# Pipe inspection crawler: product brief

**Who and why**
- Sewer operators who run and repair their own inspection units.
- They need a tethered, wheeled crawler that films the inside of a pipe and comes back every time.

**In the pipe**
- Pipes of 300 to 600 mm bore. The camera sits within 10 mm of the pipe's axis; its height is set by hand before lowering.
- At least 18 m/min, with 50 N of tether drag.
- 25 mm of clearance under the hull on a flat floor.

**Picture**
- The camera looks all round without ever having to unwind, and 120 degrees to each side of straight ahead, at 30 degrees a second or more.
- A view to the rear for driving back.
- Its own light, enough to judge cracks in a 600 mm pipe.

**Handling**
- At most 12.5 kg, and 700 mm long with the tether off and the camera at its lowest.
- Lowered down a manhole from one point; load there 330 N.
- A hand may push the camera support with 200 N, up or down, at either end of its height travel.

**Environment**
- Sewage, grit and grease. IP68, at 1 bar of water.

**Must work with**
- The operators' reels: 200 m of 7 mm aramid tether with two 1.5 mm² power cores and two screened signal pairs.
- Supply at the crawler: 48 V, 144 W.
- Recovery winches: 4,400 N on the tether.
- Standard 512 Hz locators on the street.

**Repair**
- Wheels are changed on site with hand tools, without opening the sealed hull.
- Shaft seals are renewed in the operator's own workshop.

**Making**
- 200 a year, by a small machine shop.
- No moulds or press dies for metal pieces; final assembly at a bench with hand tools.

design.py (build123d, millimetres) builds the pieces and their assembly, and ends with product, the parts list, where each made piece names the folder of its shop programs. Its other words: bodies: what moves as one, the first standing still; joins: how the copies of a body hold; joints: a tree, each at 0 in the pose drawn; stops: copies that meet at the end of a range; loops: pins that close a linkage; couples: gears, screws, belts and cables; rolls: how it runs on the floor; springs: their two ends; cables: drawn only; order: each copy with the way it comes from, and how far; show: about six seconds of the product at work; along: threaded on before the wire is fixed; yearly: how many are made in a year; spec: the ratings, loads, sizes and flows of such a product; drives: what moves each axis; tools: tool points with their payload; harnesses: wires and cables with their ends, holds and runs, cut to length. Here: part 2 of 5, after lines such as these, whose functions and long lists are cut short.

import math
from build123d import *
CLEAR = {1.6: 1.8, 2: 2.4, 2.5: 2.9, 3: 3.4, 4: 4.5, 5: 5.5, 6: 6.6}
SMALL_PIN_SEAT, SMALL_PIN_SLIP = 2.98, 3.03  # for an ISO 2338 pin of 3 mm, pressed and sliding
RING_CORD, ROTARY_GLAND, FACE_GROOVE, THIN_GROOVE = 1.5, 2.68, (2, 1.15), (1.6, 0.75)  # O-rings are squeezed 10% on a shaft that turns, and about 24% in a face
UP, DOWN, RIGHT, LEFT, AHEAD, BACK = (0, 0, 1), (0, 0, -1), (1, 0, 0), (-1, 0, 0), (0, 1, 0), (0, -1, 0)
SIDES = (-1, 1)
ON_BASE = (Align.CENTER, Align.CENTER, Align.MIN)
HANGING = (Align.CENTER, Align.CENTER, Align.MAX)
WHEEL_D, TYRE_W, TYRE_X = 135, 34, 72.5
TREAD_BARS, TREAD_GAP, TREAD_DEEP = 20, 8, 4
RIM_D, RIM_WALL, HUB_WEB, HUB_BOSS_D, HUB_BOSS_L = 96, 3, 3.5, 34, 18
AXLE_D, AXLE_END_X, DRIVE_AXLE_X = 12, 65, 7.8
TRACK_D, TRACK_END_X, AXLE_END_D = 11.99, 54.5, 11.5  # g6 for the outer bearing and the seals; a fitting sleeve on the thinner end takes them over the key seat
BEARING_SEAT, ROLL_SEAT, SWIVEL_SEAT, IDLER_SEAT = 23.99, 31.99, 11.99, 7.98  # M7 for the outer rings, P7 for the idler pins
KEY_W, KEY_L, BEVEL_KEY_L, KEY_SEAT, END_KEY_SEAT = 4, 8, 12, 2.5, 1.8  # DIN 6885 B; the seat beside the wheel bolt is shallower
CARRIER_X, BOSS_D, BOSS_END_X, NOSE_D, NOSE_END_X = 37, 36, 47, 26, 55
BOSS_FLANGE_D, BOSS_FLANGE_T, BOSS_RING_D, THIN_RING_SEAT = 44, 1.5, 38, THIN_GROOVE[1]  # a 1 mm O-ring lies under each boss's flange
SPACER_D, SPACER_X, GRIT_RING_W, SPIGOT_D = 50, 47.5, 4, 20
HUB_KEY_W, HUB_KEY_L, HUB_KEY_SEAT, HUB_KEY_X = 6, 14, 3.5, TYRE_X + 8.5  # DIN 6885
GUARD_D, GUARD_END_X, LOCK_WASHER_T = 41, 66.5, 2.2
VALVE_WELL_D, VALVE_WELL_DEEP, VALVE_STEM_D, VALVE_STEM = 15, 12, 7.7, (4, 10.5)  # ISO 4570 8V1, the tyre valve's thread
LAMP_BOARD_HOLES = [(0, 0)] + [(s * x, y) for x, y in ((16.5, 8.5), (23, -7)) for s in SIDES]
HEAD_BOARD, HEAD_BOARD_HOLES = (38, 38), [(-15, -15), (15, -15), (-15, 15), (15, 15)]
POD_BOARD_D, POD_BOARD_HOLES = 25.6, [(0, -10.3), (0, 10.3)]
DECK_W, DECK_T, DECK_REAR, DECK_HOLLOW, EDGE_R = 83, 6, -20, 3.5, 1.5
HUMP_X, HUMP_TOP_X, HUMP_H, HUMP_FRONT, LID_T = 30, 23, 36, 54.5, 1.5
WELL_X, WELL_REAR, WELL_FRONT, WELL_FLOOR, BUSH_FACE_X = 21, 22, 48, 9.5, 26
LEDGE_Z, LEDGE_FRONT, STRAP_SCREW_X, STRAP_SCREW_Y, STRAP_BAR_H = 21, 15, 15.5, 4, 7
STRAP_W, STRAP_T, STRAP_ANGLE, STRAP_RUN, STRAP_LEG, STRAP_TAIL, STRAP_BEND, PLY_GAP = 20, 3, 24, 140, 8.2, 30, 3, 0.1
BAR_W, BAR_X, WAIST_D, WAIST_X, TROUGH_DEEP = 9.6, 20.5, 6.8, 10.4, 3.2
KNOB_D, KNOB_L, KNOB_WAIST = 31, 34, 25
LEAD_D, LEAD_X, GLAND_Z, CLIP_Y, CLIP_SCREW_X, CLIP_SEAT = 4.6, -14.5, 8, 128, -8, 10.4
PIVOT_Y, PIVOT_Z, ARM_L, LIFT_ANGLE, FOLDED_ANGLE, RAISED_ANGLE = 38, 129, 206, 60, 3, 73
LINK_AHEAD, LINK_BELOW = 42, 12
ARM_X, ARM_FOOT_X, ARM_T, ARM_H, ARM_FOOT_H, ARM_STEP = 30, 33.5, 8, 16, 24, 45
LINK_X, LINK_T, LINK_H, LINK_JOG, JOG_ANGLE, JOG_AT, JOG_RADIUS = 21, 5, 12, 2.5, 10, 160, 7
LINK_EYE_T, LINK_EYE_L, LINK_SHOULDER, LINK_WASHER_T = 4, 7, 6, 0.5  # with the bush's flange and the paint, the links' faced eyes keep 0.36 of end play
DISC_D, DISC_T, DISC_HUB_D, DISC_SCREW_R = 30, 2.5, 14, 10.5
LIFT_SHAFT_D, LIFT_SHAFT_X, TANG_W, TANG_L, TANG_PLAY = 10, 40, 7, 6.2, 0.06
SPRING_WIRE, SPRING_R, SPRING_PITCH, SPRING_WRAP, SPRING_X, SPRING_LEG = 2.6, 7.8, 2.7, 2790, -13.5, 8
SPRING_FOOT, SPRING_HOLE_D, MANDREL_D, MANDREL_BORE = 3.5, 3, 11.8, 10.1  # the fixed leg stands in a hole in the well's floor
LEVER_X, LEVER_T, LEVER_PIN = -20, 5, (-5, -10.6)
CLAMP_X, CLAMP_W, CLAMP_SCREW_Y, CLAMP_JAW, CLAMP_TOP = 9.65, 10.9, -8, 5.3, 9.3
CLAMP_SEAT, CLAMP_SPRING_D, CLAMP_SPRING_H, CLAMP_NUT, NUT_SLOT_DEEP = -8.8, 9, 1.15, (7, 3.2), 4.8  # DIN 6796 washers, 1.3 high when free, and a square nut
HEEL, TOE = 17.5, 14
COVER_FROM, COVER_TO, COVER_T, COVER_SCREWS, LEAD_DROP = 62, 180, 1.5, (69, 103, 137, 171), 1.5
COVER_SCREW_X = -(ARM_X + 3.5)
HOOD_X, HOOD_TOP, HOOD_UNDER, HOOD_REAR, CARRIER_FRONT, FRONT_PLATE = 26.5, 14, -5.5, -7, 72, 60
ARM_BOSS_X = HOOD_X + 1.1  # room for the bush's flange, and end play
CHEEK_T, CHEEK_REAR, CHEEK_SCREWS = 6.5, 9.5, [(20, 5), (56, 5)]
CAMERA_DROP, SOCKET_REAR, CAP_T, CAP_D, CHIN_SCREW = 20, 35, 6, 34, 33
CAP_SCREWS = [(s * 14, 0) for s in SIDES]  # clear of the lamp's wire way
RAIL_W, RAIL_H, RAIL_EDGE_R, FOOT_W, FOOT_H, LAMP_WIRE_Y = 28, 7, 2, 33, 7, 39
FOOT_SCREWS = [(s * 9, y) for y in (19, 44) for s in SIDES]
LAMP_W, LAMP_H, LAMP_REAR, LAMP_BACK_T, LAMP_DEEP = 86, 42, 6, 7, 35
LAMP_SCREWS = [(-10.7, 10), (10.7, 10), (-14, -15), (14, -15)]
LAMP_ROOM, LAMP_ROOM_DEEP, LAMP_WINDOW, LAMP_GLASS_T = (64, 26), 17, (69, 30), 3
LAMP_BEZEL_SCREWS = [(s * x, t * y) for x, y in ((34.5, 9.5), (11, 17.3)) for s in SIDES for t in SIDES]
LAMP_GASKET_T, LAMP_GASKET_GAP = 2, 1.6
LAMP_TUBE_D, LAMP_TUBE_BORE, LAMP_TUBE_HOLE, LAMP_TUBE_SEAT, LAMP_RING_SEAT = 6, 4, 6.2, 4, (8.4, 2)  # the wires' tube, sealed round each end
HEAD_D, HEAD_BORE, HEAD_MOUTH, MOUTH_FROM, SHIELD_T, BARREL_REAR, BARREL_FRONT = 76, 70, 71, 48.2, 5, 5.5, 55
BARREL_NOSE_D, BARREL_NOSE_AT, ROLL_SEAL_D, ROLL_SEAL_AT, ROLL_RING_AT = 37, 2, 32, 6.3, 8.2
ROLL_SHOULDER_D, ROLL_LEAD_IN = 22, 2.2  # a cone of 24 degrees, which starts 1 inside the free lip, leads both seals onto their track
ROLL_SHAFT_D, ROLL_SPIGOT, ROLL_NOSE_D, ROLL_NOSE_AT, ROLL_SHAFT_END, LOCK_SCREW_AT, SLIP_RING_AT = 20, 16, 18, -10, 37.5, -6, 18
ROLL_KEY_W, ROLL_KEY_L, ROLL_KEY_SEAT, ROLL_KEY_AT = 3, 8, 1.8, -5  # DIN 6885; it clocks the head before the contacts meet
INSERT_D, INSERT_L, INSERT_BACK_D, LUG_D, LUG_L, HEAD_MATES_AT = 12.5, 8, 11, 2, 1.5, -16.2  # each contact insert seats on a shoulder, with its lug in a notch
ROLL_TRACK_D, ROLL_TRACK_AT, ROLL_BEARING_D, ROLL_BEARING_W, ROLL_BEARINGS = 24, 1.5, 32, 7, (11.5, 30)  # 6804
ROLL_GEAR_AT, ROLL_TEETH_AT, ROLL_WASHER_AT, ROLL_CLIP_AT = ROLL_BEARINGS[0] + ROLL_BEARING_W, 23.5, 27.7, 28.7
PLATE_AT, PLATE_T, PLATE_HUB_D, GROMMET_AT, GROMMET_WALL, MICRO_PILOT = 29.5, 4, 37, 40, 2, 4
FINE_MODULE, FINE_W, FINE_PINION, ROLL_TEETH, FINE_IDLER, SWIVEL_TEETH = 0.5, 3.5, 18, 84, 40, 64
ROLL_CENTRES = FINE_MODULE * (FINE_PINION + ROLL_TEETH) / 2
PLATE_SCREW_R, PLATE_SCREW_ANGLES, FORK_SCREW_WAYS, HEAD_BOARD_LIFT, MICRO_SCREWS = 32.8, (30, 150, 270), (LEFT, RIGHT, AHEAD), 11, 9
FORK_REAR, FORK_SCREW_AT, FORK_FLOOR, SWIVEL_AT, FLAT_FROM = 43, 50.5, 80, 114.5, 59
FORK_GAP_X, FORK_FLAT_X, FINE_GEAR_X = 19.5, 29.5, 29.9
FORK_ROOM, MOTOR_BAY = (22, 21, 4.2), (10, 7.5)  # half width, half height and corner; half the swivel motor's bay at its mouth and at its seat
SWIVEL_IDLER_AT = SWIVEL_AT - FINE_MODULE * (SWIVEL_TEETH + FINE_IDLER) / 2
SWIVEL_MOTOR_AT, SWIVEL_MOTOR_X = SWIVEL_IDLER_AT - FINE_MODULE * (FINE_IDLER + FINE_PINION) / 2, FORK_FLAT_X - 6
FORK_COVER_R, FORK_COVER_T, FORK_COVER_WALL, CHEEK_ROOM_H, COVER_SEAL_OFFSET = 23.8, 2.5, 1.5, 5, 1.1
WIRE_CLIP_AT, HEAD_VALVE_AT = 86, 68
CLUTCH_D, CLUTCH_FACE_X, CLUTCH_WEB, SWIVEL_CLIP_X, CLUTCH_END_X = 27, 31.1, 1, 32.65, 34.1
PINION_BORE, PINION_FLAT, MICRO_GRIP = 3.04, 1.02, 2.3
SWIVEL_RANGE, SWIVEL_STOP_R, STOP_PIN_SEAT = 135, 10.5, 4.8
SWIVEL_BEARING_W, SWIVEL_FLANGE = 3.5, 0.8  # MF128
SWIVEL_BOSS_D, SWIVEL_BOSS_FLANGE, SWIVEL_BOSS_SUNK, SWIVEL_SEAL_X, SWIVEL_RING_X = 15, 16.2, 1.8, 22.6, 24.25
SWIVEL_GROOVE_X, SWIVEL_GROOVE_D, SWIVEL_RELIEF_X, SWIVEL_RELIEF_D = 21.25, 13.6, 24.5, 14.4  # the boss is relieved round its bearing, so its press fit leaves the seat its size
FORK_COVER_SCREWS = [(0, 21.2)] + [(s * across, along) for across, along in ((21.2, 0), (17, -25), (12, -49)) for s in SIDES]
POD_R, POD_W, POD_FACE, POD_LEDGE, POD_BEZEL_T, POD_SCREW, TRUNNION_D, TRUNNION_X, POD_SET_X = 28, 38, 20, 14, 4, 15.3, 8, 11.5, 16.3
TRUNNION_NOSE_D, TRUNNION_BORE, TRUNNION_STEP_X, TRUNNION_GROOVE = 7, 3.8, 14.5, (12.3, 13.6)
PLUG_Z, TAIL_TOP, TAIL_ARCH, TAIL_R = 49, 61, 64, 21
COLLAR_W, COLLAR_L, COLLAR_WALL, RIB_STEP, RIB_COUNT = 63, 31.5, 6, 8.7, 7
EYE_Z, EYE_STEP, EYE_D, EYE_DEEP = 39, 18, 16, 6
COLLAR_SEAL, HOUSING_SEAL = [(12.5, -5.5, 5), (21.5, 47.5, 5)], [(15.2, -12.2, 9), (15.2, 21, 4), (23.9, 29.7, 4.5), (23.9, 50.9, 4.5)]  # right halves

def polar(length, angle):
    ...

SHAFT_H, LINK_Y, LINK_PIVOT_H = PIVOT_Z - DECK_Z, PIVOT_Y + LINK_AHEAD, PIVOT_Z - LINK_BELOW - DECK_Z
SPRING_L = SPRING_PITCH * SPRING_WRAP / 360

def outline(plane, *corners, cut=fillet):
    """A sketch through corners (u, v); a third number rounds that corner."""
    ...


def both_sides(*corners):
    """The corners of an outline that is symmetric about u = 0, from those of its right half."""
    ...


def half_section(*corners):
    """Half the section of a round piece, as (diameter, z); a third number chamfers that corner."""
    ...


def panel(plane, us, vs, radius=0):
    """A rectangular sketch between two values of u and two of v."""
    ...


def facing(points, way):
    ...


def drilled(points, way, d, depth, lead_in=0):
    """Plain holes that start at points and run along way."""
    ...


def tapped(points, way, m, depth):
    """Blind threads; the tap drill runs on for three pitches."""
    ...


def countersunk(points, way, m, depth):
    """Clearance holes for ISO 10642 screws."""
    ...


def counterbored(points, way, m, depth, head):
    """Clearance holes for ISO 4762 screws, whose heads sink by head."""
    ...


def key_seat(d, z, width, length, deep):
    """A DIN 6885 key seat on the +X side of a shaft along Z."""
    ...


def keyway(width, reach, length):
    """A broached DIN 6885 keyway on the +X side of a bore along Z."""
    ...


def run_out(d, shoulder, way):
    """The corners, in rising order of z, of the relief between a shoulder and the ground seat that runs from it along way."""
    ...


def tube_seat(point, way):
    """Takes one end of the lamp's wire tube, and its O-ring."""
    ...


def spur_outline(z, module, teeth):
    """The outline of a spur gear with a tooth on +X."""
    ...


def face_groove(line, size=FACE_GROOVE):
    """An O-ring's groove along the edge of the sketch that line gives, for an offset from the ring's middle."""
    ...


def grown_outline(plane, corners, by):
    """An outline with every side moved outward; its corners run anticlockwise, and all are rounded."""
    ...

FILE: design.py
def axle_socket():
    """What fits on an axle end: a recess over the seal carrier's nose, and a bore with a milled keyway."""
    floor = NOSE_END_X + 0.4
    drilled([(0, 0, SPACER_X)], UP, NOSE_D + 1, floor - SPACER_X, 0.4)
    drilled([(0, 0, floor)], UP, AXLE_END_D, AXLE_END_X - floor, 0.4)
    with BuildSketch(Plane.XY.offset(floor), mode=Mode.PRIVATE) as slot:
        SlotCenterPoint((4, 0), (7.6, 0), KEY_W)
    extrude(slot.sketch, AXLE_END_X - floor, mode=Mode.SUBTRACT)


def make_spacer():
    """z is measured from the crawler's middle plane."""
    ring, end, spigot = SPACER_X + GRIT_RING_W, TYRE_X + HUB_BOSS_L - 0.5, SPIGOT_D - 0.04
    with BuildPart() as spacer:
        revolve(half_section((CLEAR[6], SPACER_X), (34.08, SPACER_X, 0.5), (34.08, ring), (SPACER_D, ring, 0.5), (SPACER_D, TYRE_X, 0.5), (spigot, TYRE_X), (spigot, end, 0.8), (CLEAR[6], end)), Axis.Z)
        axle_socket()
        key_seat(SPIGOT_D, HUB_KEY_X, HUB_KEY_W, HUB_KEY_L, HUB_KEY_SEAT)
    return spacer.part


def make_grit_ring():
    with BuildPart() as ring:
        revolve(half_section((34, 0), (SPACER_D, 0, 1), (SPACER_D, GRIT_RING_W), (34, GRIT_RING_W, 0.5)), Axis.Z)
    return ring.part


def make_axle_guard():
    """Covers the key and seal of a middle axle that carries no wheel."""
    with BuildPart() as guard:
        revolve(half_section((CLEAR[6], SPACER_X), (GUARD_D, SPACER_X, 1), (GUARD_D, 61, 2), (23, 61), (23, GUARD_END_X, 1), (CLEAR[6], GUARD_END_X)), Axis.Z)
        axle_socket()
    return guard.part


def make_hub():
    with BuildPart() as hub:
        revolve(half_section((SPIGOT_D, 0, 0.8), (RIM_D, 0), (RIM_D, TYRE_W), (RIM_D - 2 * RIM_WALL, TYRE_W, 1), (RIM_D - 2 * RIM_WALL, HUB_WEB),
                             (HUB_BOSS_D, HUB_WEB), (HUB_BOSS_D, HUB_BOSS_L), (SPIGOT_D, HUB_BOSS_L)), Axis.Z)
        keyway(HUB_KEY_W, 12.8, HUB_BOSS_L)
    return hub.part


def tyre_section(sunk):
    """Square on the inner side, with a rounded shoulder outside that bears on the pipe's wall."""
    r, rim = WHEEL_D / 2 - sunk, RIM_D / 2
    with BuildSketch(Plane.XZ, mode=Mode.PRIVATE) as section:
        with BuildLine():
            Polyline((rim + 5 - sunk, TYRE_W), (rim, TYRE_W), (rim, 0), (r, 0), (r - 0.3, 10))
            RadiusArc((r - 0.3, 10), (rim + 5 - sunk, TYRE_W), -29)
        make_face()
    return section.sketch


def make_tyre():
    with BuildPart() as tyre:
        revolve(tyre_section(0), Axis.Z)
        with PolarLocations(RIM_D / 2 - 2, TREAD_BARS, 180 / TREAD_BARS):
            Box(WHEEL_D / 4, TREAD_GAP, TYRE_W, align=(Align.MIN, Align.CENTER, Align.MIN), mode=Mode.SUBTRACT)
        revolve(tyre_section(TREAD_DEEP), Axis.Z)
    return tyre.part


def make_wheel_washer():
    with BuildPart() as washer:
        revolve(half_section((CLEAR[6], 0), (30, 0), (30, 3, 1), (CLEAR[6], 3)), Axis.Z)
    return washer.part


# ======== Lift; arms and links lie along Y from their lower pivot

def make_right_arm():
    jog, outer, foot = ARM_FOOT_X - ARM_X, ARM_X + ARM_T, ARM_FOOT_X + ARM_T
    with BuildPart() as arm:
        extrude(outline(Plane.YZ, (-HEEL, -6), (-TOE, -ARM_FOOT_H / 2), (14, -ARM_FOOT_H / 2), (ARM_STEP + 10, -ARM_H / 2), (ARM_L, -ARM_H / 2), (ARM_L, ARM_H / 2),
                        (ARM_STEP + 10, ARM_H / 2), (14, ARM_FOOT_H / 2), (-HEEL, ARM_FOOT_H / 2, 7)), foot)
        extrude(outline(Plane.XY, (ARM_FOOT_X, -20), (foot, -20), (foot, ARM_STEP), (outer, ARM_STEP + jog), (outer, ARM_L), (ARM_X, ARM_L),
                        (ARM_X, ARM_STEP - 5 + jog), (ARM_FOOT_X, ARM_STEP - 5)), ARM_FOOT_H, both=True, mode=Mode.INTERSECT)
        with Locations(*facing([(outer, ARM_L, 0)], LEFT)):
            Cylinder(ARM_H / 2, outer - ARM_BOSS_X, align=ON_BASE)
        drilled([(ARM_BOSS_X, ARM_L, 0)], RIGHT, 8, 12, 0.4)
        drilled([(foot, 0, 0)], LEFT, DISC_HUB_D, ARM_T, 0.5)
        drilled([(foot, s * DISC_SCREW_R, 0) for s in SIDES], LEFT, 4, ARM_T)
    return arm.part


def lead_groove(start, end):
    """The lead's channel, half in the left arm and half in its cover."""
    extrude(panel(Plane.YZ.offset(-ARM_X), (start, end), (-LEAD_DROP - 2.4, -LEAD_DROP + 2.4), 2.2), LEAD_D / 2, both=True, mode=Mode.SUBTRACT)


def make_left_arm():
    blank = mirror(make_right_arm(), Plane.YZ)
    with BuildPart() as arm:
        add(blank)
        lead_groove(COVER_FROM - 6, COVER_TO + 6)
        for ends in ((ARM_STEP - 8, COVER_FROM), (COVER_TO, ARM_L - 10)):  # the lead bends away in these reliefs
            extrude(panel(Plane.YZ.offset(-ARM_X), ends, (-ARM_H, ARM_H)), -LEAD_D / 2, mode=Mode.SUBTRACT)
        tapped([(COVER_SCREW_X, y, ARM_H / 2) for y in COVER_SCREWS], DOWN, 2.5, 4.3)
    return arm.part


def make_lead_cover():
    top, inner = ARM_H / 2 + COVER_T, 3.4 - ARM_X
    with BuildPart() as cover:
        extrude(outline(Plane.XZ.offset(-COVER_TO), (-ARM_X - 6.5, ARM_H / 2), (-ARM_X, ARM_H / 2), (-ARM_X, -5.5), (inner, -5.5), (inner, top), (-ARM_X - 6.5, top)), COVER_TO - COVER_FROM)
        fillet(cover.edges().filter_by(Axis.Z).group_by(Axis.X)[0], 3)
        lead_groove(COVER_FROM - 6, COVER_TO + 6)
        drilled([(COVER_SCREW_X, y, top) for y in COVER_SCREWS], DOWN, CLEAR[2.5], COVER_T)
    return cover.part


def link(jog):
    """A slim link with its inner face on x = 0; its upper end is set over by jog."""
    run, end = jog / math.tan(math.radians(JOG_ANGLE)), ARM_L + LINK_H
    lag = LINK_T * math.tan(math.radians(JOG_ANGLE / 2))
    with BuildPart() as bar:
        with BuildSketch(Plane.YZ.offset(-jog)):
            SlotCenterPoint((ARM_L / 2, 0), (ARM_L, 0), LINK_H)
        extrude(amount=LINK_T + jog)
        if jog:
            extrude(outline(Plane.XY, (0, -LINK_H), (LINK_T, -LINK_H), (LINK_T, JOG_AT + lag, JOG_RADIUS + LINK_T), (LINK_T - jog, JOG_AT + run + lag, JOG_RADIUS), (LINK_T - jog, end),
                            (-jog, end), (-jog, JOG_AT + run, JOG_RADIUS + LINK_T), (0, JOG_AT, JOG_RADIUS)), LINK_H, both=True, mode=Mode.INTERSECT)
        drilled([(0, 0, 0), (-jog, ARM_L, 0)], RIGHT, 8, LINK_T, 0.3)
        for x, y in ((0, 0), (-jog, ARM_L)):
            extrude(panel(Plane.YZ.offset(x + LINK_EYE_T), (y - LINK_EYE_L, y + LINK_EYE_L), (-LINK_H, LINK_H)), LINK_T, mode=Mode.SUBTRACT)
    return bar.part


def make_right_link():
    return link(0)


def make_left_link():
    return link(LINK_JOG)


def make_lift_shaft():
    """Ties the two arms together through the hump"""
    d = LIFT_SHAFT_D - 0.03
    with BuildPart() as shaft:
        revolve(half_section((0, -LIFT_SHAFT_X), (d, -LIFT_SHAFT_X, 0.5), (d, LIFT_SHAFT_X, 0.5), (0, LIFT_SHAFT_X)), Axis.Z)
        with Locations(*[(s * ((TANG_W - TANG_PLAY) / 2 + 2), 0, t * LIFT_SHAFT_X) for s in SIDES for t in SIDES]):
            Box(4, LIFT_SHAFT_D, 2 * TANG_L, mode=Mode.SUBTRACT)
        with Locations((*polar(LIFT_SHAFT_D / 2, -LIFT_ANGLE), LEVER_X + LEVER_T / 2)):
            Box(1.4, LIFT_SHAFT_D, LEVER_T, rotation=(0, 0, -LIFT_ANGLE), mode=Mode.SUBTRACT)  # flat for the lever's set screw
        for side in SIDES:
            tapped([(0, 0, side * LIFT_SHAFT_X)], (0, 0, -side), 4, 9.5)
    return shaft.part


def make_arm_disc():
    """Couples an arm to the tang of the lift shaft; z is measured from the middle plane, Y lies along the arm."""
    start, face = BUSH_FACE_X + 1.1, ARM_FOOT_X + ARM_T
    with BuildPart() as disc:
        revolve(half_section((0, start), (DISC_HUB_D - 0.03, start, 0.4), (DISC_HUB_D - 0.03, face), (DISC_D, face), (DISC_D, face + DISC_T), (0, face + DISC_T)), Axis.Z)
        fillet(disc.edges().group_by(Axis.Z)[-1], EDGE_R)
        drilled([(0, 0, start)], UP, LIFT_SHAFT_D, LIFT_SHAFT_X - TANG_L + 0.3 - start, 0.3)
        with Locations((0, 0, LIFT_SHAFT_X)):
            Box(TANG_W, DISC_D, LIFT_SHAFT_X - start, align=HANGING, mode=Mode.SUBTRACT)
        countersunk([(0, 0, face + DISC_T)], DOWN, 4, 10)
        drilled([(0, s * DISC_SCREW_R, face) for s in SIDES], UP, CLEAR[4], DISC_T)
    return disc.part


def make_spring_lever():
    """Takes the spring's leg on its pin"""
    with BuildPart() as lever:
        with BuildSketch(Plane.YZ) as shape:
            Circle(9)
            SlotCenterPoint((LEVER_PIN[0] / 2, LEVER_PIN[1] / 2), LEVER_PIN, 6.4)
            fillet([v for v in shape.vertices() if v.Y < -1 and abs(math.hypot(v.X, v.Y) - 9) < 0.01], 3.2)
        extrude(amount=LEVER_T)
        drilled([(LEVER_T, 0, 0)], LEFT, LIFT_SHAFT_D, LEVER_T, 0.3)
        drilled([(LEVER_T, *LEVER_PIN)], LEFT, SMALL_PIN_SEAT, LEVER_T, 0.5)
        drilled([(LEVER_T / 2, 0, 0)], UP, 3, 10)
    return lever.part


def spring_path():
    """Middle line of the lift spring about X: the lever's leg, the coils, and the leg that stands in the well's floor."""
    coils = Edge.make_helix(SPRING_PITCH, SPRING_L, SPRING_R).moved(Plane((0, 0, 0), DOWN, RIGHT).location)
    tip, foot = Vector(0, -SPRING_LEG, -SPRING_R), Vector(SPRING_L, -SPRING_R, WELL_FLOOR - SPRING_FOOT - SHAFT_H)
    enter, leave = coils @ 0 + Vector(BACK) * SPRING_WIRE, coils @ 1 + Vector(DOWN) * SPRING_WIRE
    return [Edge.make_line(tip, enter), Edge.make_spline([enter, coils @ 0], [Vector(AHEAD), coils % 0]), coils,
            Edge.make_spline([coils @ 1, leave], [coils % 1, Vector(DOWN)]), Edge.make_line(leave, foot)]


def make_spring_mandrel():
    """Turns freely on the lift shaft and keeps the coils centred; they close to 12.7 with the lift folded"""
    length = CLAMP_X - LEVER_X - LEVER_T - 0.25
    with BuildPart() as mandrel:
        revolve(half_section((MANDREL_BORE, 0), (MANDREL_D, 0), (MANDREL_D, length, 0.3), (MANDREL_BORE, length, 0.3)), Axis.Z)
    return mandrel.part


def make_lift_spring():
    """Carries 1.5 of the 4.8 N m that the folded lift asks, which puts 100 N on its fixed leg"""
    path = Wire(spring_path())
    with BuildPart() as spring:
        with BuildSketch(Plane(path @ 0, z_dir=path % 0)):
            Circle(SPRING_WIRE / 2)
        sweep(path=path)
    return spring.part


def make_friction_clamp():
    """A slit bronze block that the well's floor keeps from turning. With 2 N m on its screw it holds the lift shaft with 10 N m, three times what the spring
    leaves of the weight, and gives way to a blow. The nut pulls through two conical washers, whose 0.3 of travel follows the wear"""
    rear, front, floor, slot = -13.8, 8.3, WELL_FLOOR - SHAFT_H, CLAMP_NUT[0] / 2 + 0.1
    with BuildPart() as clamp:
        extrude(outline(Plane.YZ, (rear, floor), (front, floor), (front, CLAMP_TOP, 6), (rear, CLAMP_TOP, 1)), CLAMP_W)
        drilled([(CLAMP_W, 0, 0)], LEFT, LIFT_SHAFT_D, CLAMP_W, 0.3)
        extrude(panel(Plane.YZ, (rear - 1, 0), (-1.6, 1.6)), CLAMP_W, mode=Mode.SUBTRACT)
        counterbored([(CLAMP_W / 2, CLAMP_SCREW_Y, CLAMP_TOP)], DOWN, 4, CLAMP_TOP - floor, CLAMP_TOP - CLAMP_JAW)
        drilled([(CLAMP_W / 2, CLAMP_SCREW_Y, floor)], UP, CLAMP_SPRING_D + 0.2, CLAMP_SEAT - floor)
        extrude(panel(Plane.YZ, (CLAMP_SCREW_Y - slot, CLAMP_SCREW_Y + slot), (floor, floor + NUT_SLOT_DEEP)), CLAMP_W, mode=Mode.SUBTRACT)  # keeps the nut from turning
    return clamp.part


def strap_bar_blank():
    with BuildPart() as blank:
        revolve(half_section((0, 0), (WAIST_D, 0), (WAIST_D, WAIST_X), (11.5, WAIST_X), (11.5, BAR_X), (0, BAR_X)), Axis.Z)
        mirror(about=Plane.XY)
    return blank.part


def make_strap_bar():
    """The strap is sewn round its round waist, and its flatted ends are screwed to the ledge; X is upright."""
    blank = strap_bar_blank()
    with BuildPart() as bar:
        add(blank)
        Box(STRAP_BAR_H, BAR_W, 2 * BAR_X, mode=Mode.INTERSECT)
        drilled([(STRAP_BAR_H / 2, 0, s * STRAP_SCREW_X) for s in SIDES], LEFT, CLEAR[5], STRAP_BAR_H)
    return bar.part


# the webbing from the tail of its lower loop to that of its eye: straight length, then the bend that follows (degrees, inner radius)
REAR_LEG = STRAP_LEG + (STRAP_T + PLY_GAP - polar(WAIST_D + STRAP_T, STRAP_ANGLE)[1]) / math.cos(math.radians(STRAP_ANGLE))
STRAP_RUNS = [(STRAP_TAIL, 90 - STRAP_ANGLE, STRAP_BEND), (STRAP_LEG, -180, WAIST_D / 2), (REAR_LEG, STRAP_ANGLE - 90, STRAP_BEND),
              (STRAP_RUN, 270, KNOB_WAIST / 2), (KNOB_WAIST / 2 - STRAP_T - STRAP_BEND - PLY_GAP, -90, STRAP_BEND), (STRAP_TAIL, 0, 0)]


def strap_path():
    """Middle line of the strap in the YZ plane, from tail to tail."""
    here, heading, edges = Vector(0, 0, STRAP_T / 2), Vector(BACK), []
    for length, angle, radius in STRAP_RUNS:
        edges.append(Edge.make_line(here, here + heading * length))
        here += heading * length
        if angle:
            spoke = heading.rotate(Axis.X, math.copysign(90, -angle)) * (radius + STRAP_T / 2)
            edges.append(Edge.make_three_point_arc(*(here - spoke + spoke.rotate(Axis.X, angle * share) for share in (0, 0.5, 1))))
            here, heading = edges[-1] @ 1, heading.rotate(Axis.X, angle)
    return edges


def make_strap():
    """Lowering strap with a closed loop round the bar and another round the thimble."""
    path = Wire(strap_path())
    with BuildPart() as strap:
        with BuildSketch(Plane(path @ 0, RIGHT, BACK)):
            Rectangle(STRAP_W, STRAP_T)
        sweep(path=path)
    return strap.part


def make_strap_stitching():
    width, length, yarn = STRAP_W - 5, STRAP_TAIL - 6, 0.8
    with BuildPart() as stitching:
        with BuildSketch():
            Rectangle(width + yarn, length + yarn)
            Rectangle(width - yarn, length - yarn, mode=Mode.SUBTRACT)
            for side in SIDES:
                Rectangle(math.hypot(width, length), yarn, rotation=side * math.degrees(math.atan2(length, width)))
        extrude(amount=yarn / 2)
    return stitching.part


def make_strap_knob():
    """The thimble in the strap's eye, which takes the lowering hook."""
    flange = STRAP_W / 2 + 0.2
    with BuildPart() as knob:
        revolve(outline(Plane.XZ, (6, 0), (KNOB_WAIST / 2, 0), (KNOB_WAIST / 2, flange), (KNOB_D / 2, flange), (KNOB_D / 2, KNOB_L / 2, 6), (6, KNOB_L / 2, 1.5)), Axis.Z)
        mirror(about=Plane.XY)
    return knob.part

# ======== Carrier and lamp

def make_carrier():
    """Origin between the arms' upper pivots. A hood over the camera socket, with a tapered front plate."""
    axis, link_y, link_z = -CAMERA_DROP, LINK_AHEAD, -LINK_BELOW
    faces = {-1: LINK_X - 1 - LINK_JOG, 1: LINK_X - 1}
    with BuildPart() as carrier:
        extrude(outline(Plane.YZ, (HOOD_REAR, HOOD_UNDER, 3), (FRONT_PLATE, HOOD_UNDER), (FRONT_PLATE, HOOD_TOP), (HOOD_REAR, HOOD_TOP, 5)), HOOD_X, both=True)
        extrude(panel(Plane.XZ.offset(-SOCKET_REAR), (-19, 19), (-40, 7), 16), 50, mode=Mode.SUBTRACT)  # arch over the lead
        extrude(outline(Plane.XZ.offset(-CARRIER_FRONT), *both_sides((13, -62, 6), (HOOD_X, -43, 4), (HOOD_X, HOOD_TOP))), CARRIER_FRONT - FRONT_PLATE)
        drilled([(0, CARRIER_FRONT, -71.5)], BACK, 20, CARRIER_FRONT - FRONT_PLATE)  # shallow notch in the chin
        extrude(panel(Plane.XZ.offset(-FRONT_PLATE), (-faces[-1], faces[1]), (axis - 18, HOOD_UNDER)), FRONT_PLATE - SOCKET_REAR)
        with BuildSketch(Plane((0, 38, HOOD_TOP))):
            with GridLocations(44, 1, 2, 1):
                SlotOverall(52, 3.2, rotation=90)
        extrude(amount=-1, mode=Mode.SUBTRACT)
        # camera socket: stepped spigot bore with a keyway, contact insert, wiring room and O-ring seat
        step, mates = CARRIER_FRONT + ROLL_NOSE_AT - 0.3, CARRIER_FRONT + HEAD_MATES_AT
        drilled([(0, CARRIER_FRONT, axis)], BACK, ROLL_SHAFT_D, CARRIER_FRONT - step, 1)
        drilled([(0, step, axis)], BACK, ROLL_NOSE_D, step - mates + 0.1, 0.8)
        with BuildSketch(Plane.XZ.offset(-CARRIER_FRONT)):
            SlotCenterPoint((0, axis - ROLL_SHAFT_D / 2), (0, axis - ROLL_SHAFT_D / 2 - 1.4), ROLL_KEY_W + 0.04)
        extrude(amount=-ROLL_NOSE_AT - 0.5, mode=Mode.SUBTRACT)
        drilled([(0, mates, axis)], BACK, INSERT_D, INSERT_L)
        drilled([(0, mates, axis + INSERT_D / 2)], BACK, LUG_D, LUG_L)
        drilled([(0, mates, axis)], BACK, INSERT_BACK_D, INSERT_L + 1)
        drilled([(0, SOCKET_REAR, axis)], AHEAD, 17, mates - INSERT_L - 1 - SOCKET_REAR)
        drilled([(0, SOCKET_REAR, axis)], AHEAD, 21.2, 1.15)
        tapped([(x, SOCKET_REAR, axis + z) for x, z in CAP_SCREWS], AHEAD, 2.5, 5.5)
        for way in (LEFT, RIGHT, UP):  # three locking screws
            centre = Vector(0, CARRIER_FRONT + LOCK_SCREW_AT, axis)
            drilled([centre], way, 5, 20)
            drilled([centre + Vector(way) * 20], way, CLEAR[5], 20)
        for side in SIDES:
            inward = (-side, 0, 0)
            drilled([(side * HOOD_X, 0, 0)], inward, 5, 12)
            tapped([(side * faces[side], link_y, link_z)], inward, 5, 7.3)
            tapped([(side * HOOD_X, y, z) for y, z in CHEEK_SCREWS], inward, 3, 6.5)
        tapped([(x, y, HOOD_TOP) for x, y in FOOT_SCREWS], DOWN, 3, 7.5)
        drilled([(0, LAMP_WIRE_Y, HOOD_TOP)], DOWN, LAMP_TUBE_BORE, HOOD_TOP - axis)
        tube_seat((0, LAMP_WIRE_Y, HOOD_TOP), DOWN)
        drilled([(0, FRONT_PLATE, axis - CHIN_SCREW)], AHEAD, CLEAR[4], CARRIER_FRONT - FRONT_PLATE)
    return carrier.part


def make_right_cheek():
    outer = HOOD_X + CHEEK_T
    with BuildPart() as cheek:
        extrude(outline(Plane.YZ.offset(HOOD_X), (CHEEK_REAR, HOOD_TOP), (CHEEK_REAR, -14, 5), (34, -36, 5), (CARRIER_FRONT, -36), (CARRIER_FRONT, HOOD_TOP)), CHEEK_T)
        extrude(outline(Plane.XZ, (HOOD_X, -36), (HOOD_X + 1.5, -36), (outer, -31), (outer, HOOD_TOP, 5), (HOOD_X, HOOD_TOP)), -CARRIER_FRONT, mode=Mode.INTERSECT)
        drilled([(HOOD_X, LINK_AHEAD, -LINK_BELOW)], RIGHT, 12, 4.8)  # room for the link screw's head
        drilled([(outer, CARRIER_FRONT + LOCK_SCREW_AT, -CAMERA_DROP)], LEFT, CLEAR[5], CHEEK_T)
        countersunk([(outer, y, z) for y, z in CHEEK_SCREWS], LEFT, 3, CHEEK_T)
    return cheek.part


def make_left_cheek():
    blank = mirror(make_right_cheek(), Plane.YZ)
    with BuildPart() as cheek:
        add(blank)
    return cheek.part


def make_socket_cap():
    """Shuts the camera socket from behind and takes the lead's gland."""
    with BuildPart() as cap:
        revolve(half_section((8, 0), (CAP_D, 0), (CAP_D, CAP_T, 0.4), (8, CAP_T)), Axis.Z)
        drilled([(x, y, 0) for x, y in CAP_SCREWS], UP, CLEAR[2.5], CAP_T)
    return cap.part


def make_lamp_rail():
    with BuildPart() as rail:
        extrude(panel(Plane.XY, (-RAIL_W / 2, RAIL_W / 2), (0, LAMP_REAR + LAMP_BACK_T + LAMP_DEEP + 1), 2.5), RAIL_H)
        fillet(rail.edges().group_by(Axis.Z)[-1], RAIL_EDGE_R)
        drilled([(x, y, 0) for x, y in FOOT_SCREWS], UP, CLEAR[3], RAIL_H)
        drilled([(0, LAMP_WIRE_Y, 0)], UP, LAMP_TUBE_HOLE, RAIL_H)
    return rail.part


def lamp_outline():
    """Round ends, a flat underside and a slightly arched top."""
    r = 20
    x, shoulder = LAMP_W / 2 - r, polar(r, 80)
    with BuildSketch(mode=Mode.PRIVATE) as oval:
        with BuildLine():
            Line((-x, -r), (x, -r))
            ThreePointArc((x, -r), (x + r, 0), (x + shoulder[0], shoulder[1]))
            ThreePointArc((x + shoulder[0], shoulder[1]), (0, LAMP_H - r), (-x - shoulder[0], shoulder[1]))
            ThreePointArc((-x - shoulder[0], shoulder[1]), (-x - r, 0), (-x, -r))
        make_face()
    return oval.sketch


def make_lamp_back():
    """The lamp's back with its foot. Origin on the joint with the housing; Z points backward, Y up."""
    joint, sole = LAMP_REAR + LAMP_BACK_T, -20 - FOOT_H
    with BuildPart() as back:
        with BuildSketch():
            SlotOverall(LAMP_W, 40)
        extrude(amount=LAMP_BACK_T)
        fillet(back.edges().group_by(Axis.Z)[-1], EDGE_R)
        extrude(panel(Plane.XY.offset(-LAMP_DEEP - 1), (-FOOT_W / 2, FOOT_W / 2), (sole, -20)), LAMP_DEEP + LAMP_BACK_T - 1)
        counterbored([(x, y, LAMP_BACK_T) for x, y in LAMP_SCREWS], DOWN, 4, LAMP_BACK_T, 4)
        countersunk([(x, -20, joint - y) for x, y in FOOT_SCREWS], BACK, 3, FOOT_H)
        drilled([(0, -20, joint - LAMP_WIRE_Y)], BACK, LAMP_TUBE_HOLE, FOOT_H)
    return back.part


def make_lamp_housing():
    """In the frame of the lamp's back."""
    with BuildPart() as housing:
        extrude(lamp_outline(), LAMP_DEEP, DOWN)
        for size, deep in ((LAMP_ROOM, LAMP_ROOM_DEEP), (LAMP_WINDOW, LAMP_GLASS_T + LAMP_GASKET_GAP)):
            with BuildSketch(Plane.XY.offset(-LAMP_DEEP)):
                SlotOverall(*size)
            extrude(amount=deep, mode=Mode.SUBTRACT)
        tapped([(x, y, 0) for x, y in LAMP_SCREWS], DOWN, 4, 8.5)
        tapped([(x, y, -LAMP_DEEP) for x, y in LAMP_BEZEL_SCREWS], UP, 2, 5.5)
        tapped([(x, y, LAMP_ROOM_DEEP - LAMP_DEEP) for x, y in LAMP_BOARD_HOLES], UP, 2, 5)
        drilled([(0, 0, LAMP_REAR + LAMP_BACK_T - LAMP_WIRE_Y)], BACK, LAMP_TUBE_BORE, LAMP_H)
        tube_seat((0, -20, LAMP_REAR + LAMP_BACK_T - LAMP_WIRE_Y), AHEAD)
    return housing.part


def make_lamp_gasket():
    with BuildPart() as gasket:
        with BuildSketch():
            SlotOverall(LAMP_WINDOW[0] - 0.2, LAMP_WINDOW[1] - 0.2)
            SlotOverall(LAMP_ROOM[0] - 0.2, LAMP_ROOM[1] - 0.2, mode=Mode.SUBTRACT)
        extrude(amount=LAMP_GASKET_T)
    return gasket.part


def make_lamp_bezel():
    with BuildPart() as bezel:
        extrude(lamp_outline(), LID_T, UP)
        with BuildSketch():
            SlotOverall(*LAMP_ROOM)
        extrude(amount=LID_T, mode=Mode.SUBTRACT)
        drilled([(x, y, 0) for x, y in LAMP_BEZEL_SCREWS], UP, CLEAR[2], LID_T)
    return bezel.part


# ======== Camera head; Z points forward from the carrier's face and Y down

def make_roll_shaft():
    """Keyed and locked in the carrier; the head turns on it, and the slip ring lies inside it."""
    d, spigot, nose, groove = ROLL_SHAFT_D, ROLL_SHAFT_D - 0.04, ROLL_NOSE_D - 0.06, ROLL_CLIP_AT - 0.1
    insert = HEAD_MATES_AT + INSERT_L
    with BuildPart() as shaft:
        revolve(half_section((INSERT_D, -ROLL_SPIGOT, 0.3), (nose, -ROLL_SPIGOT, 0.5), (nose, -14), (15.6, -14), (15.6, -12), (nose, -12), (nose, ROLL_NOSE_AT), (spigot, ROLL_NOSE_AT, 0.4),
                             (spigot, 0), (28, 0), (28, ROLL_TRACK_AT, 0.5), *run_out(ROLL_TRACK_D, ROLL_TRACK_AT, 1), (ROLL_TRACK_D, ROLL_BEARINGS[0] - ROLL_LEAD_IN),
                             (ROLL_SHOULDER_D, ROLL_BEARINGS[0]), (d, ROLL_BEARINGS[0]), (d, groove), (19, groove), (19, groove + 1.3), (d, groove + 1.3),  # DIN 471
                             (d, ROLL_SHAFT_END, 0.5), (INSERT_D, ROLL_SHAFT_END, 0.3), (INSERT_D, SLIP_RING_AT), (INSERT_BACK_D, SLIP_RING_AT), (INSERT_BACK_D, insert), (INSERT_D, insert)), Axis.Z)
        with Locations(*[Location((*polar(d / 2, a), LOCK_SCREW_AT), (0, 0, a)) for a in (0, 180, 270)]):
            Box(2, d, 5.4, mode=Mode.SUBTRACT)  # flats for the locking screws
        with BuildSketch(Plane.XZ.offset(ROLL_KEY_SEAT - d / 2)):
            with Locations((0, ROLL_KEY_AT)):
                SlotOverall(ROLL_KEY_L, ROLL_KEY_W, rotation=90)
        extrude(amount=-ROLL_KEY_W, mode=Mode.SUBTRACT)
        drilled([(0, -INSERT_D / 2, HEAD_MATES_AT)], UP, LUG_D, LUG_L)
    return shaft.part


def make_head_shield():
    """It reaches over the barrel's nose, keeps grit off the roll seal and shuts it in."""
    with BuildPart() as shield:
        revolve(half_section((28.1, 0), (HEAD_D, 0, 1.5), (HEAD_D, SHIELD_T), (BARREL_NOSE_D + 1, SHIELD_T, 0.5), (BARREL_NOSE_D + 1, ROLL_TRACK_AT), (28.1, ROLL_TRACK_AT, 0.4)), Axis.Z)
        drilled([(0, CHIN_SCREW, 0)], UP, 4, SHIELD_T)
    return shield.part


def make_head_barrel():
    floor, land, gland, web = ROLL_GEAR_AT + 0.5, ROLL_TRACK_D + 0.3, ROLL_TRACK_D + ROTARY_GLAND, ROLL_BEARINGS[0] - 1
    with BuildPart() as barrel:
        revolve(half_section((ROLL_SEAL_D, BARREL_NOSE_AT, 0.4), (BARREL_NOSE_D, BARREL_NOSE_AT, 0.5), (BARREL_NOSE_D, BARREL_REAR), (48, BARREL_REAR), (HEAD_D, BARREL_REAR + 14),
                             (HEAD_D, BARREL_FRONT, 0.4), (HEAD_MOUTH, BARREL_FRONT, 0.5), (HEAD_MOUTH, MOUTH_FROM),
                             (HEAD_BORE, MOUTH_FROM - 1.2), (HEAD_BORE, PLATE_AT), (61.8, PLATE_AT), (61.8, floor), (ROLL_SEAT, floor, 0.4),  # for a 6804
                             (ROLL_SEAT, ROLL_BEARINGS[0]), (28, ROLL_BEARINGS[0]), (28, web), (land, web), (land, ROLL_RING_AT + 1), (gland, ROLL_RING_AT + 1),
                             (gland, ROLL_RING_AT - 1), (land, ROLL_RING_AT - 1), (land, ROLL_SEAL_AT), (ROLL_SEAL_D, ROLL_SEAL_AT)), Axis.Z)
        tapped([(*polar(PLATE_SCREW_R, a), PLATE_AT) for a in PLATE_SCREW_ANGLES], DOWN, 2, 5)
        for way in FORK_SCREW_WAYS:
            countersunk([Vector(0, 0, FORK_SCREW_AT) - Vector(way) * HEAD_D / 2], way, 3, 5)
    return barrel.part


def make_roll_gear():
    """The roll motor's pinion walks round it. It is a slip clutch: a disc spring presses it on the fixed shaft's rear bearing ring with 110 N,
    so that it holds 0.47 N m, which is half of what the motor's gearbox bears."""
    hub = ROLL_TEETH_AT - ROLL_GEAR_AT
    with BuildPart() as gear:
        extrude(spur_outline(hub, FINE_MODULE, ROLL_TEETH), FINE_W, UP)
        Cylinder(11.9, hub, align=ON_BASE)
        drilled([(0, 0, 0)], UP, ROLL_SHAFT_D + 0.03, hub + FINE_W, 0.3)
    return gear.part


def make_head_pinion():
    with BuildPart() as gear:
        extrude(spur_outline(0, FINE_MODULE, FINE_PINION), FINE_W, UP)
        with BuildSketch():  # for the motor's 3 mm shaft and its flat
            Circle(PINION_BORE / 2)
            split(bisect_by=Plane.XZ.offset(-PINION_FLAT))
        extrude(amount=FINE_W, mode=Mode.SUBTRACT)
    return gear.part


def make_swivel_idler():
    with BuildPart() as gear:
        extrude(spur_outline(0, FINE_MODULE, FINE_IDLER), FINE_W, UP)
        drilled([(0, 0, FINE_W)], DOWN, 3.03, FINE_W, 0.3)
    return gear.part


def make_motor_plate():
    """The barrel's end shield. It holds the front roll bearing and, in a reamed seat, the roll motor, and so sets the gears' centres."""
    register, face, seat, end = HEAD_BORE - 0.03, PLATE_AT + PLATE_T, ROLL_BEARINGS[1] + ROLL_BEARING_W, GROMMET_AT + GROMMET_WALL
    with BuildPart() as plate:
        revolve(half_section((ROLL_SEAT, PLATE_AT, 0.4), (register, PLATE_AT, 0.3), (register, face), (PLATE_HUB_D, face), (PLATE_HUB_D, end, 1), (7, end), (7, GROMMET_AT),
                             (28, GROMMET_AT), (28, seat), (ROLL_SEAT, seat)), Axis.Z)  # for a 6804
        drilled([(0, ROLL_CENTRES, PLATE_AT)], UP, MICRO_PILOT, PLATE_T)
        counterbored([(s * MICRO_SCREWS / 2, ROLL_CENTRES, PLATE_AT) for s in SIDES], UP, 1.6, PLATE_T, PLATE_T - MICRO_GRIP)
        drilled([(*polar(PLATE_SCREW_R, a), PLATE_AT) for a in PLATE_SCREW_ANGLES], UP, 2.2, PLATE_T)
        drilled([(x, y, PLATE_AT) for x, y in HEAD_BOARD_HOLES], UP, 2, PLATE_T)
    return plate.part


def cheek_room(plane, by=0):
    """Room of the swivel gears, about the swivel axis; by moves its outline outward."""
    large, small, apart = 17 + by, 8.5 + by, SWIVEL_AT - SWIVEL_MOTOR_AT
    lean = -math.degrees(math.asin((large - small) / apart))
    with BuildSketch(plane, mode=Mode.PRIVATE) as room:
        with BuildLine():
            (a, b), (c, d) = polar(large, lean), polar(small, lean)
            ThreePointArc((a, b), (0, large), (-a, b))
            Line((-a, b), (-c, d - apart))
            ThreePointArc((-c, d - apart), (0, -apart - small), (c, d - apart))
            Line((c, d - apart), (a, b))
        make_face()
    return room.sketch


def fork_blank():
    r, spigot, neck = HEAD_D / 2, HEAD_BORE - 0.06, HEAD_MOUTH - 0.06
    with BuildPart() as blank:
        revolve(half_section((0, FORK_REAR), (spigot, FORK_REAR, 0.4), (spigot, FORK_REAR + 1.4), (67.6, FORK_REAR + 1.4), (67.6, FORK_REAR + 3.4), (spigot, FORK_REAR + 3.4),
                             (spigot, MOUTH_FROM - 0.3), (neck, MOUTH_FROM + 0.2), (neck, BARREL_FRONT), (HEAD_D, BARREL_FRONT, 0.4), (HEAD_D, SWIVEL_AT), (0, SWIVEL_AT)), Axis.Z)
        with Locations((0, 0, SWIVEL_AT)):
            Sphere(r, 0, math.degrees(math.acos(FORK_GAP_X / r)), align=ON_BASE)
    return blank.part


def make_fork():
    """The covers' screws lie outside their seals, so the room's walls keep them blind; only the swivel motor's bay goes deeper"""
    blank, (x, y, corner), (mouth, seat) = fork_blank(), FORK_ROOM, MOTOR_BAY
    with BuildPart() as fork:
        add(blank)
        with Locations((0, 0, FORK_FLOOR + 2.5)):
            Box(2 * FORK_GAP_X, 2 * HEAD_D, HEAD_D, align=ON_BASE, mode=Mode.SUBTRACT)
        extrude(outline(Plane.XY.offset(FORK_FLOOR), (-x, -y, corner), (x, -y, corner), (x, -mouth, 1), (SWIVEL_MOTOR_X, -seat, corner), (SWIVEL_MOTOR_X, seat, corner), (x, mouth, 1),
                        (x, y, corner), (9, y, 1), (9, 31.5, corner), (-9, 31.5, corner), (-9, y, 1), (-x, y, corner)), FORK_REAR - FORK_FLOOR, mode=Mode.SUBTRACT)
        for side in SIDES:
            inward = (-side, 0, 0)
            with Locations((side * (FORK_FLAT_X + 5), 0, FLAT_FROM)):
                Box(10, HEAD_D, 100, align=ON_BASE, mode=Mode.SUBTRACT)
            face_groove(lambda by: cheek_room(Plane((side * FORK_FLAT_X, 0, SWIVEL_AT), AHEAD, RIGHT), COVER_SEAL_OFFSET + by), THIN_GROOVE)
            drilled([(side * FORK_FLAT_X, 0, SWIVEL_AT)], inward, SWIVEL_BOSS_FLANGE + 0.2, SWIVEL_BOSS_SUNK)
            drilled([(side * (FORK_FLAT_X - SWIVEL_BOSS_SUNK), 0, SWIVEL_AT)], inward, SWIVEL_BOSS_D, FORK_FLAT_X - FORK_GAP_X, 0.3)
            tapped([(side * FORK_FLAT_X, u, SWIVEL_AT + v) for u, v in FORK_COVER_SCREWS], inward, 2.5, 4.4)
        for way in FORK_SCREW_WAYS:
            tapped([Vector(0, 0, FORK_SCREW_AT) - Vector(way) * HEAD_MOUTH / 2], way, 3, 6.5)
        drilled([(0, -HEAD_D / 2, HEAD_VALVE_AT)], AHEAD, VALVE_WELL_D, VALVE_WELL_DEEP)
        drilled([(0, -HEAD_D / 2, HEAD_VALVE_AT)], AHEAD, 6, HEAD_D / 2)
        drilled([(FORK_FLAT_X, 0, SWIVEL_MOTOR_AT)], LEFT, MICRO_PILOT, 7)
        counterbored([(FORK_FLAT_X, s * MICRO_SCREWS / 2, SWIVEL_MOTOR_AT) for s in SIDES], LEFT, 1.6, 7, FORK_FLAT_X - SWIVEL_MOTOR_X - MICRO_GRIP)
        for z, deep in ((SWIVEL_IDLER_AT, 4), (SWIVEL_AT - SWIVEL_STOP_R, STOP_PIN_SEAT)):
            drilled([(FORK_FLAT_X, 0, z)], LEFT, SMALL_PIN_SEAT, deep, 0.3)
        drilled([(-FORK_FLAT_X, 0, SWIVEL_MOTOR_AT)], RIGHT, 10, 8, 0.5)  # the pod's wires
    return fork.part


def make_fork_cover():
    """A hood over the swivel's gears or wires. Its flange seats metal to metal on the fork, round an O-ring."""
    with BuildPart() as cover:
        with BuildSketch():
            add(outline(Plane.XY, *both_sides((FORK_COVER_R, FLAT_FROM + 0.5 - SWIVEL_AT, 3), (FORK_COVER_R, 0))))
            Circle(FORK_COVER_R)
        extrude(amount=FORK_COVER_T)
        extrude(cheek_room(Plane.XY, FORK_COVER_WALL), CHEEK_ROOM_H + FORK_COVER_WALL, UP)
        fillet(cover.edges().group_by(Axis.Z)[-1], EDGE_R)
        extrude(cheek_room(Plane.XY), CHEEK_ROOM_H, UP, mode=Mode.SUBTRACT)
        drilled([(x, y, 0) for x, y in FORK_COVER_SCREWS], UP, 2.7, FORK_COVER_T)
    return cover.part


def make_swivel_boss():
    """Holds a trunnion's lip seal, O-ring and flanged bearing; the gas pushes it on its flange. z is measured from the middle plane."""
    press, pilot, root, land, gland = SWIVEL_BOSS_D + 0.04, SWIVEL_BOSS_D - 0.06, SWIVEL_GROOVE_D, TRUNNION_D + 0.3, TRUNNION_D + ROTARY_GLAND
    under, top, floor, groove = FORK_FLAT_X - SWIVEL_BOSS_SUNK, FORK_FLAT_X - SWIVEL_FLANGE, FORK_FLAT_X - SWIVEL_BEARING_W - 0.1, SWIVEL_RING_X
    start, end = SWIVEL_GROOVE_X - 0.75, SWIVEL_GROOVE_X + 0.75
    with BuildPart() as boss:
        revolve(half_section((12, FORK_GAP_X, 0.3), (pilot, FORK_GAP_X, 0.4), (pilot, start), (root, start), (root, end), (press, end), (press, SWIVEL_RELIEF_X),
                             (SWIVEL_RELIEF_D, SWIVEL_RELIEF_X), (SWIVEL_RELIEF_D, under),
                             (SWIVEL_BOSS_FLANGE, under), (SWIVEL_BOSS_FLANGE, top), (SWIVEL_SEAT, top, 0.3), (SWIVEL_SEAT, floor), (land, floor), (land, groove + 0.95),
                             (gland, groove + 0.95), (gland, groove - 0.95), (land, groove - 0.95), (land, SWIVEL_SEAL_X), (12, SWIVEL_SEAL_X)), Axis.Z)
    return boss.part


def trunnion_shank(bore, *outer_end):
    """Runs in the fork's bearing and lip seal. The pod's set screw bears on its flat, and an O-ring on its thinner nose seals the pod. z is measured from the middle plane."""
    slip, nose, root, (start, end) = TRUNNION_D - 0.02, TRUNNION_NOSE_D - 0.06, TRUNNION_NOSE_D - 2 * THIN_RING_SEAT, TRUNNION_GROOVE
    revolve(half_section((bore, TRUNNION_X), (nose, TRUNNION_X, 0.3), (nose, start), (root, start), (root, end), (nose, end), (nose, TRUNNION_STEP_X - 0.4), (slip, TRUNNION_STEP_X + 0.7),  # a lead-in of 25 degrees
                         (slip, POD_W / 2), (TRUNNION_D, FORK_GAP_X), *run_out(TRUNNION_D, FORK_FLAT_X, -1), (9.4, FORK_FLAT_X), *outer_end), Axis.Z)
    with Locations((TRUNNION_D / 2, 0, POD_SET_X)):
        Box(1, TRUNNION_D, 4, mode=Mode.SUBTRACT)


def make_drive_trunnion():
    """Its flange is the face of the swivel's slip clutch; the stub carries gear and disc spring, and has a DIN 471 groove."""
    stub, groove = TRUNNION_D - 0.03, SWIVEL_CLIP_X - 0.1
    with BuildPart() as trunnion:
        trunnion_shank(0, (9.4, FINE_GEAR_X), (CLUTCH_D, FINE_GEAR_X), (CLUTCH_D, CLUTCH_FACE_X), (stub, CLUTCH_FACE_X), (stub, groove), (7.6, groove), (7.6, groove + 0.9),
                       (stub, groove + 0.9), (stub, CLUTCH_END_X), (0, CLUTCH_END_X))
        with BuildSketch(Plane.XY.offset(FINE_GEAR_X)):  # the stop pin's track; its ends spare the wires and give the encoder its datum
            with BuildLine(mode=Mode.PRIVATE):
                track = CenterArc((0, 0), SWIVEL_STOP_R, 90.5 - SWIVEL_RANGE, 2 * SWIVEL_RANGE - 1)
            SlotArc(track, 3.2)
        extrude(amount=FINE_W, mode=Mode.SUBTRACT)
    return trunnion.part


def make_swivel_gear():
    """A disc spring presses its web on the trunnion's flange with 150 N, so that it slips at 0.37 N m, which is half of what the motor's gearbox bears."""
    with BuildPart() as gear:
        extrude(spur_outline(FINE_GEAR_X, FINE_MODULE, SWIVEL_TEETH), FINE_W, UP)
        drilled([(0, 0, FINE_GEAR_X)], UP, TRUNNION_D, FINE_W)
        drilled([(0, 0, FINE_GEAR_X)], UP, CLUTCH_D + 0.8, CLUTCH_FACE_X - FINE_GEAR_X)
        drilled([(0, 0, CLUTCH_FACE_X + CLUTCH_WEB)], UP, 17, FINE_W)
    return gear.part


def make_hollow_trunnion():
    with BuildPart() as trunnion:
        trunnion_shank(TRUNNION_BORE, (9.4, FORK_FLAT_X + 0.8), (TRUNNION_BORE, FORK_FLAT_X + 0.8))
    return trunnion.part


def make_pod():
    """Origin on the swivel axis."""
    with BuildPart() as pod:
        Cylinder(POD_R, POD_W, rotation=(0, 90, 0))
        with Locations((0, 0, POD_FACE)):
            Box(POD_W, 2 * POD_R, POD_R, align=ON_BASE, mode=Mode.SUBTRACT)
        drilled([(0, 0, POD_FACE)], DOWN, 26, POD_FACE - POD_LEDGE)
        extrude(panel(Plane.XY.offset(POD_LEDGE), (-12, 12), (-7.5, 7.5), 5), -30, mode=Mode.SUBTRACT)
        with BuildSketch(Plane.XY.offset(POD_FACE)):
            Circle(15.3)
            Circle(13.7, mode=Mode.SUBTRACT)
        extrude(amount=-THIN_RING_SEAT, mode=Mode.SUBTRACT)  # O-ring under the window
        tapped([(x, y, POD_LEDGE) for x, y in POD_BOARD_HOLES], DOWN, 2, 5)
        tapped([(s * POD_SCREW, t * POD_SCREW, POD_FACE) for s in SIDES for t in SIDES], DOWN, 2, 5)
        for side in SIDES:
            drilled([(side * POD_W / 2, 0, 0)], (-side, 0, 0), TRUNNION_D, POD_W / 2 - TRUNNION_STEP_X + 0.2, 0.3)
            drilled([(side * (TRUNNION_STEP_X - 0.2), 0, 0)], (-side, 0, 0), TRUNNION_NOSE_D, 5, 0.4)
            drilled([(side * POD_SET_X, 0, 0)], BACK, 3, 11)
            drilled([(side * POD_SET_X, -11, 0)], BACK, CLEAR[3], POD_R)
    return pod.part


def make_pod_bezel():
    with BuildPart() as bezel:
        extrude(panel(Plane.XY, (-POD_W / 2, POD_W / 2), (-POD_W / 2, POD_W / 2), 3), POD_BEZEL_T)
        drilled([(0, 0, 0)], UP, 32.2, 2)
        drilled([(0, 0, POD_BEZEL_T)], DOWN, 27, POD_BEZEL_T, 1)
        counterbored([(s * POD_SCREW, t * POD_SCREW, POD_BEZEL_T) for s in SIDES for t in SIDES], DOWN, 2, POD_BEZEL_T, 2)
    return bezel.part


# ======== Tail; Z points backward along the plug's axis and Y up

def tail_outline(width):
    """An arched top over the rear camera, drawn in to a round foot about the plug."""
    with BuildSketch(mode=Mode.PRIVATE) as shape:
        add(outline(Plane.XY, *both_sides(polar(TAIL_R, -25), (width / 2, 12, 6), (width / 2, TAIL_TOP))))
        Circle(TAIL_R)
        with Locations((0, TAIL_TOP - TAIL_ARCH)):
            Circle(TAIL_ARCH, mode=Mode.INTERSECT)
        fillet([v for v in shape.vertices() if v.Y > EYE_Z and abs(v.X) > 1], 3)
    return shape.sketch


def tail_room(z):
    return outline(Plane.XY.offset(z), *both_sides((13, -9, 6.5), (13, 22, 3), (21, 30, 4.2), (21, EYE_Z + 10, 4.2)))


def collar_seal_line(by=0):
    return grown_outline(Plane.XY, both_sides(*COLLAR_SEAL), by)


def housing_seal_line(by=0):
    return grown_outline(Plane.XY.offset(COLLAR_L), both_sides(*HOUSING_SEAL), by)


def tail_ribs(length):
    """Grooves along the arched top."""
    for k in range(RIB_COUNT):
        x = (k - RIB_COUNT // 2) * RIB_STEP
        floor = TAIL_TOP - TAIL_ARCH + math.sqrt(TAIL_ARCH ** 2 - x ** 2) - 1.5
        with BuildSketch(Plane.XZ.offset(-floor), mode=Mode.PRIVATE) as groove:
            with Locations((x, 0)):
                SlotOverall(2 * length, 5, rotation=90)
        extrude(groove.sketch, -5, mode=Mode.SUBTRACT)
